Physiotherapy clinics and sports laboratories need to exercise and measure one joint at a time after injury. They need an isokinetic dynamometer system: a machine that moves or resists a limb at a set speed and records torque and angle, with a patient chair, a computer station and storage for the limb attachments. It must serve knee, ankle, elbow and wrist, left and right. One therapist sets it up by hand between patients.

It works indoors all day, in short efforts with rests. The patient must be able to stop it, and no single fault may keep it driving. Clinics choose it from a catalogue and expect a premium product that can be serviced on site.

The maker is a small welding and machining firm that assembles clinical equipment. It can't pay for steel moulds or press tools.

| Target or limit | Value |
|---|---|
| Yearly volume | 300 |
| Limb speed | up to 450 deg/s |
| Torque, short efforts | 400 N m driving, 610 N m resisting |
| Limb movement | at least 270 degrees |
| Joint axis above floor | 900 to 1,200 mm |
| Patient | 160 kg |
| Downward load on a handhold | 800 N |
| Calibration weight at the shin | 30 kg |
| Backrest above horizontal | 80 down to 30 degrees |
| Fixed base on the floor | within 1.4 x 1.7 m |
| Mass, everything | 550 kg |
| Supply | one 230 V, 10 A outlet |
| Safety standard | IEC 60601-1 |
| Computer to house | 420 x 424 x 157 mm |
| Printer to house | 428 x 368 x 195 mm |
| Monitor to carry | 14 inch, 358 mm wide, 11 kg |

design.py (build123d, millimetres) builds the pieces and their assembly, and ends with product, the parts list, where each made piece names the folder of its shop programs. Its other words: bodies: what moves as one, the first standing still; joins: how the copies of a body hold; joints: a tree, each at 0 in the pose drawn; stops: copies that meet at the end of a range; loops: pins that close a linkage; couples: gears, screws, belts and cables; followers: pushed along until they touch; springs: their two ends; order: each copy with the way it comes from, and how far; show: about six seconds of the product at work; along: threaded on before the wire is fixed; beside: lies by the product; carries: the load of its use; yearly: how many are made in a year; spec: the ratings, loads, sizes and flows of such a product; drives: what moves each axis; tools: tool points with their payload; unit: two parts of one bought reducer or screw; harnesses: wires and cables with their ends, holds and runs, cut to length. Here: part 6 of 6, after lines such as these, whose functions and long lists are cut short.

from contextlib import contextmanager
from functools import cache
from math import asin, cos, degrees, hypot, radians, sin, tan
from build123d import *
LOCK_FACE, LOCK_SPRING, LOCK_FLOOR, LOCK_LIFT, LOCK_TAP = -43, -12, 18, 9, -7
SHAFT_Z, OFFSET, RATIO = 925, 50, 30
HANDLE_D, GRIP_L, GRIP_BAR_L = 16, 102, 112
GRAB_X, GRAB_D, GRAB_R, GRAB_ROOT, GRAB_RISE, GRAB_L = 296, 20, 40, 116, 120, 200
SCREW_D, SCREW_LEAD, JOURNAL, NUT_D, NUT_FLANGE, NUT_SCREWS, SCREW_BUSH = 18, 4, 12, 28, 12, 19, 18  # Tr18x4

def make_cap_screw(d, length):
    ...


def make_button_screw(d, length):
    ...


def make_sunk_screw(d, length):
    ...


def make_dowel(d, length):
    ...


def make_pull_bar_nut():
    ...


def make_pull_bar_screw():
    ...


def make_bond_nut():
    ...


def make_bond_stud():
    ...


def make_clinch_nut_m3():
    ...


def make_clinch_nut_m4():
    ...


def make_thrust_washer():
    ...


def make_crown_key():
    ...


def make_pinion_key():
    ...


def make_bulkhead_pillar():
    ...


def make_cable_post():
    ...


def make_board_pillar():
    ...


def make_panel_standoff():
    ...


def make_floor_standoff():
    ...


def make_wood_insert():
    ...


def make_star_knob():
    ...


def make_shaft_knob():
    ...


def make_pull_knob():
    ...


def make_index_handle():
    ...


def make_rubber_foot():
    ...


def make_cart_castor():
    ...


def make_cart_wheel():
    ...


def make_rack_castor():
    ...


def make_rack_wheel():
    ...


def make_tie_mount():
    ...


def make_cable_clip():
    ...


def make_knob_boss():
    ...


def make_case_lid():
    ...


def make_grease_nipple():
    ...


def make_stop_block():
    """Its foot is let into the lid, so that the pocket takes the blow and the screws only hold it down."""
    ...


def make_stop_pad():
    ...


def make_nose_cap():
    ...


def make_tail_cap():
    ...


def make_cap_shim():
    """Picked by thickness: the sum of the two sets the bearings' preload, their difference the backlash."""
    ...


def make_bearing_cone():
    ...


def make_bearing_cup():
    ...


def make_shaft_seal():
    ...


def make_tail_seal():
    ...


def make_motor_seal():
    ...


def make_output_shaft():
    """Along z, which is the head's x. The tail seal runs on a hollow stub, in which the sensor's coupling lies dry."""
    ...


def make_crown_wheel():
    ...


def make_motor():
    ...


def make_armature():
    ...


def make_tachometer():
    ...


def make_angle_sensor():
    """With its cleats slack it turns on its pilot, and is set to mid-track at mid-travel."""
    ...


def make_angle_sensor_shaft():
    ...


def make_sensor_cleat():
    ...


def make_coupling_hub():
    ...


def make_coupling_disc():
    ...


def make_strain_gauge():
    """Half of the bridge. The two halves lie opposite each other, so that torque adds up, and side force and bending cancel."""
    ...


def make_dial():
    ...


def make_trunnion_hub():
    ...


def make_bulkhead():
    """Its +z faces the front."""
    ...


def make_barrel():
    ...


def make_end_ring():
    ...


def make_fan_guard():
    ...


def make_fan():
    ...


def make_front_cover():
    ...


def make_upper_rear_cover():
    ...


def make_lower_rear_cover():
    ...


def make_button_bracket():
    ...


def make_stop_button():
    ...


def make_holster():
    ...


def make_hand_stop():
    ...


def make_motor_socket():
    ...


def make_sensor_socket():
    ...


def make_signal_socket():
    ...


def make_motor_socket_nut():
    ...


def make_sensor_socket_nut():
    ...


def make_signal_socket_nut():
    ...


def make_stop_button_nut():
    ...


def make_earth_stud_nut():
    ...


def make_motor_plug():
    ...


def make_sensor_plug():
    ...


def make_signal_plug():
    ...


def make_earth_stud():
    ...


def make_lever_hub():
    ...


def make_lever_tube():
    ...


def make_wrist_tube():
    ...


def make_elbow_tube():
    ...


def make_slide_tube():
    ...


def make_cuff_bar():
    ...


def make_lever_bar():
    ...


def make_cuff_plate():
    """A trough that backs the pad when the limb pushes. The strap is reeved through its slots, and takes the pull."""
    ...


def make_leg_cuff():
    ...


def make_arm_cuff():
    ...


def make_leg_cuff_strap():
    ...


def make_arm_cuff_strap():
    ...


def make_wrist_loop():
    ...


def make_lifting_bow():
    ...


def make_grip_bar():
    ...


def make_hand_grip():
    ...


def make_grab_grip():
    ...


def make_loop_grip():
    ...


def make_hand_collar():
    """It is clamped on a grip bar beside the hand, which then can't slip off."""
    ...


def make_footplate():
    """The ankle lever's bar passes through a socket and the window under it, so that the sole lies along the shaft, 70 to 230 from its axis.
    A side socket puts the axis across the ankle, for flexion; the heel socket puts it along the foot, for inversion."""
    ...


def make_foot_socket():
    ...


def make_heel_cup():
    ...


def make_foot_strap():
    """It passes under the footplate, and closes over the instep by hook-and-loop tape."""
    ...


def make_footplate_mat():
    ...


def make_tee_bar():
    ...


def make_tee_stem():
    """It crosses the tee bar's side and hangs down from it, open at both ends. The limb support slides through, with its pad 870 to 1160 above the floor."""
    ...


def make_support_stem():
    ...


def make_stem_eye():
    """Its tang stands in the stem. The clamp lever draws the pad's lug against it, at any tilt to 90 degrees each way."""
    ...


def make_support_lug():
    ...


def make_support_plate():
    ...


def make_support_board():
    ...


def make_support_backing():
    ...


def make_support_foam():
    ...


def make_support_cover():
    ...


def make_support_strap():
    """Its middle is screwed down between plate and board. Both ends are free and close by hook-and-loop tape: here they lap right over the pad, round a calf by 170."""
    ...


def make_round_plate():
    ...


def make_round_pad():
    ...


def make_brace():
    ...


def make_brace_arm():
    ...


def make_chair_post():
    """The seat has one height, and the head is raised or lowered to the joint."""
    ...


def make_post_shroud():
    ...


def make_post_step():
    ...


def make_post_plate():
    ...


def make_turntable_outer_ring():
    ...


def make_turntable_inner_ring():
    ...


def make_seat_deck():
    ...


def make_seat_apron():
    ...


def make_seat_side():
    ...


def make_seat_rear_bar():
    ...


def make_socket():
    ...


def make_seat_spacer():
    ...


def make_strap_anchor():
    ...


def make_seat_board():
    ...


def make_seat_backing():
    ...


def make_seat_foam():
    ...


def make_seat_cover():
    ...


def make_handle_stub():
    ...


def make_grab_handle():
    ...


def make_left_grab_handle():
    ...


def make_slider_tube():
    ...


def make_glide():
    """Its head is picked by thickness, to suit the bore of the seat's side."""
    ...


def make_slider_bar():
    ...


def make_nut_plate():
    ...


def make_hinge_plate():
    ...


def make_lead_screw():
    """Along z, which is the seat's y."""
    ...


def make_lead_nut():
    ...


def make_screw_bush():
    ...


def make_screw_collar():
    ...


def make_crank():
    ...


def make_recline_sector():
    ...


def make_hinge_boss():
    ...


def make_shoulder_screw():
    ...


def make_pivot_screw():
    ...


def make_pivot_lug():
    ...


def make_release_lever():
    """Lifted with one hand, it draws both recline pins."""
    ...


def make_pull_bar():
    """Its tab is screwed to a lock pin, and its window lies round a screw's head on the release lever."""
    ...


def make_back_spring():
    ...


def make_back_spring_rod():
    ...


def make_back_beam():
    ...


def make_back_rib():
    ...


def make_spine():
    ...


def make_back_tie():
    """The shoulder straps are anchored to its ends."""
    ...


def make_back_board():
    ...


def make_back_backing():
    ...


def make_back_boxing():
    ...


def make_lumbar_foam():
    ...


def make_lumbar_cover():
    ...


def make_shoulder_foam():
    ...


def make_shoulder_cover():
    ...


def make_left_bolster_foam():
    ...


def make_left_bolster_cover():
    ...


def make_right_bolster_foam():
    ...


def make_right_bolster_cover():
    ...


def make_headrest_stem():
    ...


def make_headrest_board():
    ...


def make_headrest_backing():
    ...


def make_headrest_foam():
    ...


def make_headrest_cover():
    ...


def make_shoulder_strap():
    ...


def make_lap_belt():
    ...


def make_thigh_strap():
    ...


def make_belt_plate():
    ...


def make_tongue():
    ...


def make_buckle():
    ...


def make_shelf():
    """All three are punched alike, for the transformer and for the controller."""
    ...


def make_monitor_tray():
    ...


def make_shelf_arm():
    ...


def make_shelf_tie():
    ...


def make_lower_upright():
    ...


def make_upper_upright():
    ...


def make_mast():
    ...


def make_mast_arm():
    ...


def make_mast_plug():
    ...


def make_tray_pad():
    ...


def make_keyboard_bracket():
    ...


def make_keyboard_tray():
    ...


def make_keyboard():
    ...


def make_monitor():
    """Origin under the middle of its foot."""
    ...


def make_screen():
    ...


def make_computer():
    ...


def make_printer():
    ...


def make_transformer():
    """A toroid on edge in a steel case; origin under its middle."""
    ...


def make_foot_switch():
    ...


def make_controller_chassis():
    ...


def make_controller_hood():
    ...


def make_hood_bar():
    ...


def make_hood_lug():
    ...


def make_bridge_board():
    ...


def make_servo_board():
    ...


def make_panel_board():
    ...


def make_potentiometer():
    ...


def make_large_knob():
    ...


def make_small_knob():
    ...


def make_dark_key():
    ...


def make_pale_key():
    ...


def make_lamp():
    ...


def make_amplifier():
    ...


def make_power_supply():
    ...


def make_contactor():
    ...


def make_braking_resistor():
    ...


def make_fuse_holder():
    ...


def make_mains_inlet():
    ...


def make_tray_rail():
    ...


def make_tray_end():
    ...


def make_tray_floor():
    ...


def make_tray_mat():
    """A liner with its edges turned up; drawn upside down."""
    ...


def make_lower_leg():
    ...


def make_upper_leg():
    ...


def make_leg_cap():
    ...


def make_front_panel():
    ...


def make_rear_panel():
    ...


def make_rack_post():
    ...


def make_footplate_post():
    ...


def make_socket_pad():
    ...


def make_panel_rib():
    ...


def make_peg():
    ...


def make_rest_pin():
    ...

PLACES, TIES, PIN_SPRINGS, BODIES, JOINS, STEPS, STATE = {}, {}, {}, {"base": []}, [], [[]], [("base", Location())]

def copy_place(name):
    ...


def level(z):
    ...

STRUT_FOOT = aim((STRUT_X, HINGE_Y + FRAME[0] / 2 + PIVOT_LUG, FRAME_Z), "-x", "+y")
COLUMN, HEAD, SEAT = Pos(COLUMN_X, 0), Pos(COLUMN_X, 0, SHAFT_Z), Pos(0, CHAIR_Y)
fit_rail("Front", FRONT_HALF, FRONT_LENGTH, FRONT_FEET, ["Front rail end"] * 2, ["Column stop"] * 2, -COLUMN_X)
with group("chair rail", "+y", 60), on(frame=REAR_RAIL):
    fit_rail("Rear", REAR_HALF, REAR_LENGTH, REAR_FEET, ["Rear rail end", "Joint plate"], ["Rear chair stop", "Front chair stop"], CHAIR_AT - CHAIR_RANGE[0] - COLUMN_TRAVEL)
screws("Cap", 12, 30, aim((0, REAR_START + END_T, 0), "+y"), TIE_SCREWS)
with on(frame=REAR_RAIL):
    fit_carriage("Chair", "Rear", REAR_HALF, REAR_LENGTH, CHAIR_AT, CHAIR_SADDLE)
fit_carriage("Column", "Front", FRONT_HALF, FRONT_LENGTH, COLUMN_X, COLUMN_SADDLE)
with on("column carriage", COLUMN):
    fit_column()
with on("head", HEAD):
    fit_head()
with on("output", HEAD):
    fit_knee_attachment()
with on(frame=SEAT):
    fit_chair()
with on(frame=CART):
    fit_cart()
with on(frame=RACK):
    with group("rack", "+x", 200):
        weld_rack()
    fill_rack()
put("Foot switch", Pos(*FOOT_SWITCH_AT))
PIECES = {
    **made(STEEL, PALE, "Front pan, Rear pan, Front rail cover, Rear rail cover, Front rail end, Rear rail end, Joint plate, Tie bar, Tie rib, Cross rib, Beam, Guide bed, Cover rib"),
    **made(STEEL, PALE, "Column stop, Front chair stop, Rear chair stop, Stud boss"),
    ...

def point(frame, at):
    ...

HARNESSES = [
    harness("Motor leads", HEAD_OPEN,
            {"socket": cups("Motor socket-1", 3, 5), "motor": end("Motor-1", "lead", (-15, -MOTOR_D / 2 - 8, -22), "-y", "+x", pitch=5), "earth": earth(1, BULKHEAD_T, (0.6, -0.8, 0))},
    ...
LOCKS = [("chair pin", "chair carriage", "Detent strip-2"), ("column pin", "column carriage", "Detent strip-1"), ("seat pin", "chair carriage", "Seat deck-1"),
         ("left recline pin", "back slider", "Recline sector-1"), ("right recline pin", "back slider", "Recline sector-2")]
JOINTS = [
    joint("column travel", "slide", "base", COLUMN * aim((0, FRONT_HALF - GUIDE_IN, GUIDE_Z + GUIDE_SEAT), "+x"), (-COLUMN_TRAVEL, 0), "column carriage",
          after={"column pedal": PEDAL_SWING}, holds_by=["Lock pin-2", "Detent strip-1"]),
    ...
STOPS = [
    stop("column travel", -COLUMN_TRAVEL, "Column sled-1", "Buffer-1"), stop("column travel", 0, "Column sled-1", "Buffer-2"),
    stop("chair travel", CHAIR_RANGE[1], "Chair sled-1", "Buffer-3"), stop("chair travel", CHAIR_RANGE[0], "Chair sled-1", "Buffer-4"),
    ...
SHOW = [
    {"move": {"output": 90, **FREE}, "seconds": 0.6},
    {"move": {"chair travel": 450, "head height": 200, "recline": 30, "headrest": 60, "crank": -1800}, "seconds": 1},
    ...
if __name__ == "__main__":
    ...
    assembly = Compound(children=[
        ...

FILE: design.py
        *[place * piece for piece in [make_cap_shim()] for place in PLACES["Cap shim"]],  # Cap shim
        PLACES["Nose cap"][0] * make_nose_cap(),  # Nose cap-1
        PLACES["Output shaft"][0] * make_output_shaft(),  # Output shaft-1
        PLACES["Crown key"][0] * make_crown_key(),  # Crown key-1
        PLACES["Crown wheel"][0] * make_crown_wheel(),  # Crown wheel-1
        PLACES["Dowel 16x32"][0] * make_dowel(16, 32),  # Dowel 16x32-1
        *[place * piece for piece in [make_bearing_cone()] for place in PLACES["Bearing cone"]],  # Bearing cone
        *[place * piece for piece in [make_bearing_cup()] for place in PLACES["Bearing cup"]],  # Bearing cup
        *[place * piece for piece in [make_coupling_hub()] for place in PLACES["Coupling hub"]],  # Coupling hub
        PLACES["Coupling disc"][0] * make_coupling_disc(),  # Coupling disc-1
        PLACES["Shaft seal"][0] * make_shaft_seal(),  # Shaft seal-1
        *[place * piece for piece in [make_dowel(5, 20)] for place in PLACES["Dowel 5x20"]],  # Dowel 5x20
        PLACES["Case lid"][0] * make_case_lid(),  # Case lid-1
        PLACES["Stop block"][0] * make_stop_block(),  # Stop block-1
        *[place * piece for piece in [make_sunk_screw(6, 12)] for place in PLACES["Sunk screw M6x12"]],  # Sunk screw M6x12
        *[place * piece for piece in [make_stop_pad()] for place in PLACES["Stop pad"]],  # Stop pad
        PLACES["Grease nipple"][0] * make_grease_nipple(),  # Grease nipple-1
        PLACES["Tail cap"][0] * make_tail_cap(),  # Tail cap-1
        PLACES["Tail seal"][0] * make_tail_seal(),  # Tail seal-1
        *[place * piece for piece in [make_cap_screw(6, 16)] for place in PLACES["Cap screw M6x16"]],  # Cap screw M6x16
        PLACES["Angle sensor"][0] * make_angle_sensor(),  # Angle sensor-1
        PLACES["Angle sensor shaft"][0] * make_angle_sensor_shaft(),  # Angle sensor shaft-1
        *[place * piece for piece in [make_sensor_cleat()] for place in PLACES["Sensor cleat"]],  # Sensor cleat
        *[place * piece for piece in [make_strain_gauge()] for place in PLACES["Strain gauge"]],  # Strain gauge
        PLACES["Motor"][0] * make_motor(),  # Motor-1
        PLACES["Armature"][0] * make_armature(),  # Armature-1
        PLACES["Motor seal"][0] * make_motor_seal(),  # Motor seal-1
        PLACES["Pinion key"][0] * make_pinion_key(),  # Pinion key-1
        PLACES["Tachometer"][0] * make_tachometer(),  # Tachometer-1
        *[place * piece for piece in [make_cap_screw(4, 12)] for place in PLACES["Cap screw M4x12"]],  # Cap screw M4x12
        *[place * piece for piece in [make_cap_screw(8, 25)] for place in PLACES["Cap screw M8x25"]],  # Cap screw M8x25
        *[place * piece for piece in [make_bulkhead_pillar()] for place in PLACES["Bulkhead pillar"]],  # Bulkhead pillar
        PLACES["Bulkhead"][0] * make_bulkhead(),  # Bulkhead-1
        PLACES["Barrel"][0] * make_barrel(),  # Barrel-1
        *[place * piece for piece in [make_motor_socket()] for place in PLACES["Motor socket"]],  # Motor socket
        *[place * piece for piece in [make_motor_socket_nut()] for place in PLACES["Motor socket nut"]],  # Motor socket nut
        *[place * piece for piece in [make_sensor_socket()] for place in PLACES["Sensor socket"]],  # Sensor socket
        *[place * piece for piece in [make_sensor_socket_nut()] for place in PLACES["Sensor socket nut"]],  # Sensor socket nut
        *[place * piece for piece in [make_signal_socket()] for place in PLACES["Signal socket"]],  # Signal socket
        *[place * piece for piece in [make_signal_socket_nut()] for place in PLACES["Signal socket nut"]],  # Signal socket nut
        *[place * piece for piece in [make_earth_stud()] for place in PLACES["Earth stud"]],  # Earth stud
        *[place * piece for piece in [make_earth_stud_nut()] for place in PLACES["Earth stud nut"]],  # Earth stud nut
        *[place * piece for piece in [make_sunk_screw(5, 12)] for place in PLACES["Sunk screw M5x12"]],  # Sunk screw M5x12
        PLACES["End ring"][0] * make_end_ring(),  # End ring-1
        PLACES["Fan guard"][0] * make_fan_guard(),  # Fan guard-1
        *[place * piece for piece in [make_fan()] for place in PLACES["Fan"]],  # Fan
        *[place * piece for piece in [make_button_screw(4, 16)] for place in PLACES["Button screw M4x16"]],  # Button screw M4x16
        *[place * piece for piece in [make_button_screw(4, 12)] for place in PLACES["Button screw M4x12"]],  # Button screw M4x12
        *[place * piece for piece in [make_dowel(10, 20)] for place in PLACES["Dowel 10x20"]],  # Dowel 10x20
        PLACES["Trunnion hub"][0] * make_trunnion_hub(),  # Trunnion hub-1
        *[place * piece for piece in [make_board_pillar()] for place in PLACES["Board pillar"]],  # Board pillar
        PLACES["Bridge board"][0] * make_bridge_board(),  # Bridge board-1
        *[place * piece for piece in [make_button_screw(3, 6)] for place in PLACES["Button screw M3x6"]],  # Button screw M3x6
        PLACES["Button bracket"][0] * make_button_bracket(),  # Button bracket-1
        PLACES["Stop button"][0] * make_stop_button(),  # Stop button-1
        PLACES["Stop button nut"][0] * make_stop_button_nut(),  # Stop button nut-1
        *[place * piece for piece in [make_button_screw(4, 10)] for place in PLACES["Button screw M4x10"]],  # Button screw M4x10
        PLACES["Holster"][0] * make_holster(),  # Holster-1
        PLACES["Cable post"][0] * make_cable_post(),  # Cable post-1
        PLACES["Cable clip"][0] * make_cable_clip(),  # Cable clip-1
        *[place * piece for piece in [make_button_screw(5, 10)] for place in PLACES["Button screw M5x10"]],  # Button screw M5x10
        *[place * piece for piece in [make_tie_mount()] for place in PLACES["Tie mount"]],  # Tie mount
        PLACES["Front cover"][0] * make_front_cover(),  # Front cover-1
        *[place * piece for piece in [make_button_screw(4, 8)] for place in PLACES["Button screw M4x8"]],  # Button screw M4x8
        *[place * piece for piece in [make_sunk_screw(8, 100)] for place in PLACES["Sunk screw M8x100"]],  # Sunk screw M8x100
        PLACES["Lower rear cover"][0] * make_lower_rear_cover(),  # Lower rear cover-1
        PLACES["Upper rear cover"][0] * make_upper_rear_cover(),  # Upper rear cover-1
        PLACES["Dial"][0] * make_dial(),  # Dial-1
        *[place * piece for piece in [make_motor_plug()] for place in PLACES["Motor plug"]],  # Motor plug
        *[place * piece for piece in [make_sensor_plug()] for place in PLACES["Sensor plug"]],  # Sensor plug
        *[place * piece for piece in [make_signal_plug()] for place in PLACES["Signal plug"]],  # Signal plug
        PLACES["Hand stop"][0] * make_hand_stop(),  # Hand stop-1
        *[place * piece for piece in [make_lever_hub()] for place in PLACES["Lever hub"]],  # Lever hub
        *[place * piece for piece in [make_lever_tube()] for place in PLACES["Lever tube"]],  # Lever tube
        *[place * piece for piece in [make_knob_boss()] for place in PLACES["Knob boss"]],  # Knob boss
        *[place * piece for piece in [make_slide_tube()] for place in PLACES["Slide tube"]],  # Slide tube
        *[place * piece for piece in [make_cuff_bar()] for place in PLACES["Cuff bar"]],  # Cuff bar
        *[place * piece for piece in [make_cuff_plate()] for place in PLACES["Cuff plate"]],  # Cuff plate
        *[place * piece for piece in [make_leg_cuff()] for place in PLACES["Leg cuff"]],  # Leg cuff
        *[place * piece for piece in [make_leg_cuff_strap()] for place in PLACES["Leg cuff strap"]],  # Leg cuff strap
        *[place * piece for piece in [make_star_knob()] for place in PLACES["Star knob"]],  # Star knob
        PLACES["Shaft knob"][0] * make_shaft_knob(),  # Shaft knob-1
        PLACES["Chair post"][0] * make_chair_post(),  # Chair post-1
        PLACES["Post plate"][0] * make_post_plate(),  # Post plate-1
        *[place * piece for piece in [make_post_shroud()] for place in PLACES["Post shroud"]],  # Post shroud
        *[place * piece for piece in [make_post_step()] for place in PLACES["Post step"]],  # Post step
        PLACES["Index handle"][0] * make_index_handle(),  # Index handle-1
        PLACES["Turntable outer ring"][0] * make_turntable_outer_ring(),  # Turntable outer ring-1
        PLACES["Turntable inner ring"][0] * make_turntable_inner_ring(),  # Turntable inner ring-1
        *[place * piece for piece in [make_cap_screw(8, 30)] for place in PLACES["Cap screw M8x30"]],  # Cap screw M8x30
        PLACES["Seat deck"][0] * make_seat_deck(),  # Seat deck-1
        *[place * piece for piece in [make_seat_spacer()] for place in PLACES["Seat spacer"]],  # Seat spacer
        *[place * piece for piece in [make_seat_side()] for place in PLACES["Seat side"]],  # Seat side
        *[place * piece for piece in [make_socket()] for place in PLACES["Socket"]],  # Socket
        PLACES["Seat rear bar"][0] * make_seat_rear_bar(),  # Seat rear bar-1
        PLACES["Seat apron"][0] * make_seat_apron(),  # Seat apron-1
        *[place * piece for piece in [make_strap_anchor()] for place in PLACES["Strap anchor"]],  # Strap anchor
        PLACES["Screw bush"][0] * make_screw_bush(),  # Screw bush-1
        *[place * piece for piece in [make_handle_stub()] for place in PLACES["Handle stub"]],  # Handle stub
        PLACES["Left grab handle"][0] * make_left_grab_handle(),  # Left grab handle-1
        PLACES["Grab handle"][0] * make_grab_handle(),  # Grab handle-1
        *[place * piece for piece in [make_grab_grip()] for place in PLACES["Grab grip"]],  # Grab grip
        PLACES["Slider bar"][0] * make_slider_bar(),  # Slider bar-1
        *[place * piece for piece in [make_slider_tube()] for place in PLACES["Slider tube"]],  # Slider tube
        *[place * piece for piece in [make_hinge_plate()] for place in PLACES["Hinge plate"]],  # Hinge plate
        PLACES["Nut plate"][0] * make_nut_plate(),  # Nut plate-1
        *[place * piece for piece in [make_pivot_lug()] for place in PLACES["Pivot lug"]],  # Pivot lug
        *[place * piece for piece in [make_glide()] for place in PLACES["Glide"]],  # Glide
        PLACES["Lead nut"][0] * make_lead_nut(),  # Lead nut-1
        PLACES["Lead screw"][0] * make_lead_screw(),  # Lead screw-1
        *[place * piece for piece in [make_cap_screw(5, 20)] for place in PLACES["Cap screw M5x20"]],  # Cap screw M5x20
        PLACES["Thrust washer"][0] * make_thrust_washer(),  # Thrust washer-1
        PLACES["Screw collar"][0] * make_screw_collar(),  # Screw collar-1
        PLACES["Crank"][0] * make_crank(),  # Crank-1
        PLACES["Seat board"][0] * make_seat_board(),  # Seat board-1
        *[place * piece for piece in [make_wood_insert()] for place in PLACES["Wood insert"]],  # Wood insert
        PLACES["Seat foam"][0] * make_seat_foam(),  # Seat foam-1
        PLACES["Seat cover"][0] * make_seat_cover(),  # Seat cover-1
        PLACES["Seat backing"][0] * make_seat_backing(),  # Seat backing-1
        *[place * piece for piece in [make_cap_screw(6, 35)] for place in PLACES["Cap screw M6x35"]],  # Cap screw M6x35
        *[place * piece for piece in [make_belt_plate()] for place in PLACES["Belt plate"]],  # Belt plate
        *[place * piece for piece in [make_button_screw(8, 12)] for place in PLACES["Button screw M8x12"]],  # Button screw M8x12
        *[place * piece for piece in [make_tongue()] for place in PLACES["Tongue"]],  # Tongue
        PLACES["Lap belt"][0] * make_lap_belt(),  # Lap belt-1
        PLACES["Thigh strap"][0] * make_thigh_strap(),  # Thigh strap-1
        *[place * piece for piece in [make_buckle()] for place in PLACES["Buckle"]],  # Buckle
        PLACES["Back beam"][0] * make_back_beam(),  # Back beam-1
        PLACES["Spine"][0] * make_spine(),  # Spine-1
        *[place * piece for piece in [make_back_rib()] for place in PLACES["Back rib"]],  # Back rib
        PLACES["Back tie"][0] * make_back_tie(),  # Back tie-1
        *[place * piece for piece in [make_recline_sector()] for place in PLACES["Recline sector"]],  # Recline sector
        *[place * piece for piece in [make_hinge_boss()] for place in PLACES["Hinge boss"]],  # Hinge boss
        *[place * piece for piece in [make_shoulder_screw()] for place in PLACES["Shoulder screw"]],  # Shoulder screw
        PLACES["Back board"][0] * make_back_board(),  # Back board-1
        PLACES["Back boxing"][0] * make_back_boxing(),  # Back boxing-1
        PLACES["Back backing"][0] * make_back_backing(),  # Back backing-1
        PLACES["Lumbar foam"][0] * make_lumbar_foam(),  # Lumbar foam-1
        PLACES["Lumbar cover"][0] * make_lumbar_cover(),  # Lumbar cover-1
        PLACES["Shoulder foam"][0] * make_shoulder_foam(),  # Shoulder foam-1
        PLACES["Shoulder cover"][0] * make_shoulder_cover(),  # Shoulder cover-1
        PLACES["Left bolster foam"][0] * make_left_bolster_foam(),  # Left bolster foam-1
        PLACES["Left bolster cover"][0] * make_left_bolster_cover(),  # Left bolster cover-1
        PLACES["Right bolster foam"][0] * make_right_bolster_foam(),  # Right bolster foam-1
        PLACES["Right bolster cover"][0] * make_right_bolster_cover(),  # Right bolster cover-1
        *[place * piece for piece in [make_cap_screw(6, 12)] for place in PLACES["Cap screw M6x12"]],  # Cap screw M6x12
        *[place * piece for piece in [make_shoulder_strap()] for place in PLACES["Shoulder strap"]],  # Shoulder strap
        PLACES["Headrest board"][0] * make_headrest_board(),  # Headrest board-1
        PLACES["Headrest foam"][0] * make_headrest_foam(),  # Headrest foam-1
        PLACES["Headrest cover"][0] * make_headrest_cover(),  # Headrest cover-1
        PLACES["Headrest backing"][0] * make_headrest_backing(),  # Headrest backing-1
        PLACES["Headrest stem"][0] * make_headrest_stem(),  # Headrest stem-1
        *[place * piece for piece in [make_dowel(12, 50)] for place in PLACES["Dowel 12x50"]],  # Dowel 12x50
        *[place * piece for piece in [make_pull_bar()] for place in PLACES["Pull bar"]],  # Pull bar
        *[place * piece for piece in [make_pull_bar_screw()] for place in PLACES["Pull bar screw"]],  # Pull bar screw
        *[place * piece for piece in [make_pull_bar_nut()] for place in PLACES["Pull bar nut"]],  # Pull bar nut
        PLACES["Release lever"][0] * make_release_lever(),  # Release lever-1
        *[place * piece for piece in [make_cap_screw(5, 10)] for place in PLACES["Cap screw M5x10"]],  # Cap screw M5x10
        PLACES["Pull knob"][0] * make_pull_knob(),  # Pull knob-1
        *[place * piece for piece in [make_pivot_screw()] for place in PLACES["Pivot screw"]],  # Pivot screw
        PLACES["Back spring"][0] * make_back_spring(),  # Back spring-1
        PLACES["Back spring rod"][0] * make_back_spring_rod(),  # Back spring rod-1
        *[place * piece for piece in [make_shelf()] for place in PLACES["Shelf"]],  # Shelf
        *[place * piece for piece in [make_shelf_arm()] for place in PLACES["Shelf arm"]],  # Shelf arm
        *[place * piece for piece in [make_lower_upright()] for place in PLACES["Lower upright"]],  # Lower upright
        *[place * piece for piece in [make_upper_upright()] for place in PLACES["Upper upright"]],  # Upper upright
        *[place * piece for piece in [make_shelf_tie()] for place in PLACES["Shelf tie"]],  # Shelf tie
        PLACES["Keyboard bracket"][0] * make_keyboard_bracket(),  # Keyboard bracket-1
        PLACES["Keyboard tray"][0] * make_keyboard_tray(),  # Keyboard tray-1
        PLACES["Mast"][0] * make_mast(),  # Mast-1
        PLACES["Mast arm"][0] * make_mast_arm(),  # Mast arm-1
        PLACES["Tray pad"][0] * make_tray_pad(),  # Tray pad-1
        PLACES["Monitor tray"][0] * make_monitor_tray(),  # Monitor tray-1
        PLACES["Mast plug"][0] * make_mast_plug(),  # Mast plug-1
        *[place * piece for piece in [make_cart_castor()] for place in PLACES["Cart castor"]],  # Cart castor
        *[place * piece for piece in [make_cart_wheel()] for place in PLACES["Cart wheel"]],  # Cart wheel
        PLACES["Printer"][0] * make_printer(),  # Printer-1
        PLACES["Computer"][0] * make_computer(),  # Computer-1
        PLACES["Keyboard"][0] * make_keyboard(),  # Keyboard-1
        PLACES["Controller chassis"][0] * make_controller_chassis(),  # Controller chassis-1
        *[place * piece for piece in [make_hood_bar()] for place in PLACES["Hood bar"]],  # Hood bar
        *[place * piece for piece in [make_panel_standoff()] for place in PLACES["Panel standoff"]],  # Panel standoff
        *[place * piece for piece in [make_floor_standoff()] for place in PLACES["Floor standoff"]],  # Floor standoff
        *[place * piece for piece in [make_clinch_nut_m4()] for place in PLACES["Clinch nut M4"]],  # Clinch nut M4
        *[place * piece for piece in [make_clinch_nut_m3()] for place in PLACES["Clinch nut M3"]],  # Clinch nut M3
        *[place * piece for piece in [make_bond_stud()] for place in PLACES["Bond stud"]],  # Bond stud
        *[place * piece for piece in [make_bond_nut()] for place in PLACES["Bond nut"]],  # Bond nut
        *[place * piece for piece in [make_rubber_foot()] for place in PLACES["Rubber foot"]],  # Rubber foot
        PLACES["Panel board"][0] * make_panel_board(),  # Panel board-1
        *[place * piece for piece in [make_potentiometer()] for place in PLACES["Potentiometer"]],  # Potentiometer
        *[place * piece for piece in [make_dark_key()] for place in PLACES["Dark key"]],  # Dark key
        *[place * piece for piece in [make_pale_key()] for place in PLACES["Pale key"]],  # Pale key
        *[place * piece for piece in [make_lamp()] for place in PLACES["Lamp"]],  # Lamp
        *[place * piece for piece in [make_large_knob()] for place in PLACES["Large knob"]],  # Large knob
        *[place * piece for piece in [make_small_knob()] for place in PLACES["Small knob"]],  # Small knob
        PLACES["Mains inlet"][0] * make_mains_inlet(),  # Mains inlet-1
        PLACES["Servo board"][0] * make_servo_board(),  # Servo board-1
        PLACES["Amplifier"][0] * make_amplifier(),  # Amplifier-1

        PLACES["Power supply"][0] * make_power_supply(),  # Power supply-1
        PLACES["Contactor"][0] * make_contactor(),  # Contactor-1
        PLACES["Braking resistor"][0] * make_braking_resistor(),  # Braking resistor-1
        PLACES["Fuse holder"][0] * make_fuse_holder(),  # Fuse holder-1
        PLACES["Transformer"][0] * make_transformer(),  # Transformer-1
        PLACES["Controller hood"][0] * make_controller_hood(),  # Controller hood-1
        *[place * piece for piece in [make_hood_lug()] for place in PLACES["Hood lug"]],  # Hood lug
        PLACES["Monitor"][0] * make_monitor(),  # Monitor-1
        PLACES["Screen"][0] * make_screen(),  # Screen-1
        *[place * piece for piece in [make_tray_rail()] for place in PLACES["Tray rail"]],  # Tray rail
        *[place * piece for piece in [make_tray_end()] for place in PLACES["Tray end"]],  # Tray end
        PLACES["Tray floor"][0] * make_tray_floor(),  # Tray floor-1
        *[place * piece for piece in [make_lower_leg()] for place in PLACES["Lower leg"]],  # Lower leg
        *[place * piece for piece in [make_upper_leg()] for place in PLACES["Upper leg"]],  # Upper leg
        *[place * piece for piece in [make_leg_cap()] for place in PLACES["Leg cap"]],  # Leg cap
        PLACES["Front panel"][0] * make_front_panel(),  # Front panel-1
        *[place * piece for piece in [make_panel_rib()] for place in PLACES["Panel rib"]],  # Panel rib
        *[place * piece for piece in [make_peg()] for place in PLACES["Peg"]],  # Peg
        *[place * piece for piece in [make_rest_pin()] for place in PLACES["Rest pin"]],  # Rest pin
        PLACES["Footplate post"][0] * make_footplate_post(),  # Footplate post-1
        PLACES["Rear panel"][0] * make_rear_panel(),  # Rear panel-1
        *[place * piece for piece in [make_socket_pad()] for place in PLACES["Socket pad"]],  # Socket pad
        *[place * piece for piece in [make_rack_post()] for place in PLACES["Rack post"]],  # Rack post
        PLACES["Tray mat"][0] * make_tray_mat(),  # Tray mat-1
        *[place * piece for piece in [make_rack_castor()] for place in PLACES["Rack castor"]],  # Rack castor
        *[place * piece for piece in [make_rack_wheel()] for place in PLACES["Rack wheel"]],  # Rack wheel
        PLACES["Support stem"][0] * make_support_stem(),  # Support stem-1
        PLACES["Stem eye"][0] * make_stem_eye(),  # Stem eye-1
        PLACES["Support lug"][0] * make_support_lug(),  # Support lug-1
        *[place * piece for piece in [make_button_screw(6, 16)] for place in PLACES["Button screw M6x16"]],  # Button screw M6x16
        PLACES["Support plate"][0] * make_support_plate(),  # Support plate-1
        PLACES["Support board"][0] * make_support_board(),  # Support board-1
        PLACES["Support foam"][0] * make_support_foam(),  # Support foam-1
        PLACES["Support cover"][0] * make_support_cover(),  # Support cover-1
        PLACES["Support backing"][0] * make_support_backing(),  # Support backing-1
        PLACES["Support strap"][0] * make_support_strap(),  # Support strap-1
        PLACES["Tee bar"][0] * make_tee_bar(),  # Tee bar-1
        PLACES["Tee stem"][0] * make_tee_stem(),  # Tee stem-1
        PLACES["Arm cuff"][0] * make_arm_cuff(),  # Arm cuff-1
        PLACES["Arm cuff strap"][0] * make_arm_cuff_strap(),  # Arm cuff strap-1
        *[place * piece for piece in [make_lever_bar()] for place in PLACES["Lever bar"]],  # Lever bar
        *[place * piece for piece in [make_wrist_tube()] for place in PLACES["Wrist tube"]],  # Wrist tube
        PLACES["Wrist loop"][0] * make_wrist_loop(),  # Wrist loop-1
        PLACES["Loop grip"][0] * make_loop_grip(),  # Loop grip-1
        *[place * piece for piece in [make_hand_collar()] for place in PLACES["Hand collar"]],  # Hand collar
        PLACES["Elbow tube"][0] * make_elbow_tube(),  # Elbow tube-1
        *[place * piece for piece in [make_grip_bar()] for place in PLACES["Grip bar"]],  # Grip bar
        PLACES["Footplate"][0] * make_footplate(),  # Footplate-1
        PLACES["Heel cup"][0] * make_heel_cup(),  # Heel cup-1
        *[place * piece for piece in [make_foot_socket()] for place in PLACES["Foot socket"]],  # Foot socket
        PLACES["Footplate mat"][0] * make_footplate_mat(),  # Footplate mat-1
        *[place * piece for piece in [make_foot_strap()] for place in PLACES["Foot strap"]],  # Foot strap
        PLACES["Round plate"][0] * make_round_plate(),  # Round plate-1
        PLACES["Round pad"][0] * make_round_pad(),  # Round pad-1
        PLACES["Lifting bow"][0] * make_lifting_bow(),  # Lifting bow-1
        PLACES["Hand grip"][0] * make_hand_grip(),  # Hand grip-1
        PLACES["Brace"][0] * make_brace(),  # Brace-1
        PLACES["Brace arm"][0] * make_brace_arm(),  # Brace arm-1
        PLACES["Foot switch"][0] * make_foot_switch(),  # Foot switch-1
    ])

product = {
    "name": "Isokinetic dynamometer rehabilitation system",
    "yearly": 300,
    "pieces": PIECES,
    "bodies": BODIES,
    # Welds are MIG fillets; those of the knee lever and its cuff bar are bevelled through, and their toes are ground before plating.
    # Dowels, the screws of head and yoke, and the studs and screws in the lock pins are set with anaerobic compound, which isn't listed
    "joins": JOINS,
    "joints": JOINTS,
    "stops": STOPS,
    "couples": [{"follows": "rotor", "drive": "output", "ratio": RATIO, "between": ["Pinion-1", "Crown wheel-1"], "unit": True},
                {"follows": "back depth", "drive": "crank", "ratio": -SCREW_LEAD / 360, "between": ["Lead nut-1", "Lead screw-1"], "unit": True}],
    "loops": [{"between": ["back spring rod", "back slider"], "at": list((SEAT * STRUT_FOOT).position), "axis": [1, 0, 0]},
              *[{"type": "slot", "between": [name, "recline lever"], "at": point(copy_place(f"Cap screw M5x10-{3 - k}"), (0, 0, 2)), "axis": [0, 1, 0], "along": [0, 0, 1]}
                for k, (name, _, _) in enumerate(LOCKS[3:], 1)]],
    "followers": [{"joint": name, "between": [f"Cap screw M6x65-{k}", f"Lifting fork-{k}"], "toward": -1} for k, (name, _, _) in enumerate(LOCKS[:2], 1)],
    "springs": [{"copy": PIN_SPRINGS[name], "from": [name, list((copy_place(f"Lock pin-{k}") * level(LOCK_SPRING)).position)],
                 "to": [parent, list((copy_place(f"Lock pin-{k}") * level(LOCK_FLOOR)).position)]} for k, (name, parent, _) in enumerate(LOCKS, 1)],
    # 30:1 at 80%: 6.5 N m at the motor gives 156; 28 A drives 400 and, as the losses then help, resists 610; 2250 rpm is 450 degrees a second
    "drives": [{"joint": "output", "by": ["Motor-1", "Armature-1"], "rated": 156, "peak": 610, "speed": 450}],
    "tools": [{"on": "Cuff plate-1", "at": list(copy_place("Cuff plate-1").position), "payload_kg": 30}],
    "harnesses": HARNESSES,
    "order": STEPS[0],
    "show": SHOW,
    "carries": [{"on": ["Seat cover-1"], "newtons": 1600}],
    "beside": ["Foot switch-1"],
    "spec": {"grams": 440000, "volts": 230, "watts": 2000,  # the mass is an estimate, with cart and rack
             "loads": [{"joint": "output", "newton_metres": 610},
                       {"on": "Grab handle-1", "newtons": 800, "way": [0, 0, -1], "at": point(copy_place("Grab handle-1"), (0, GRAB_L - GRIP_L / 2, GRAB_RISE))}]},
}
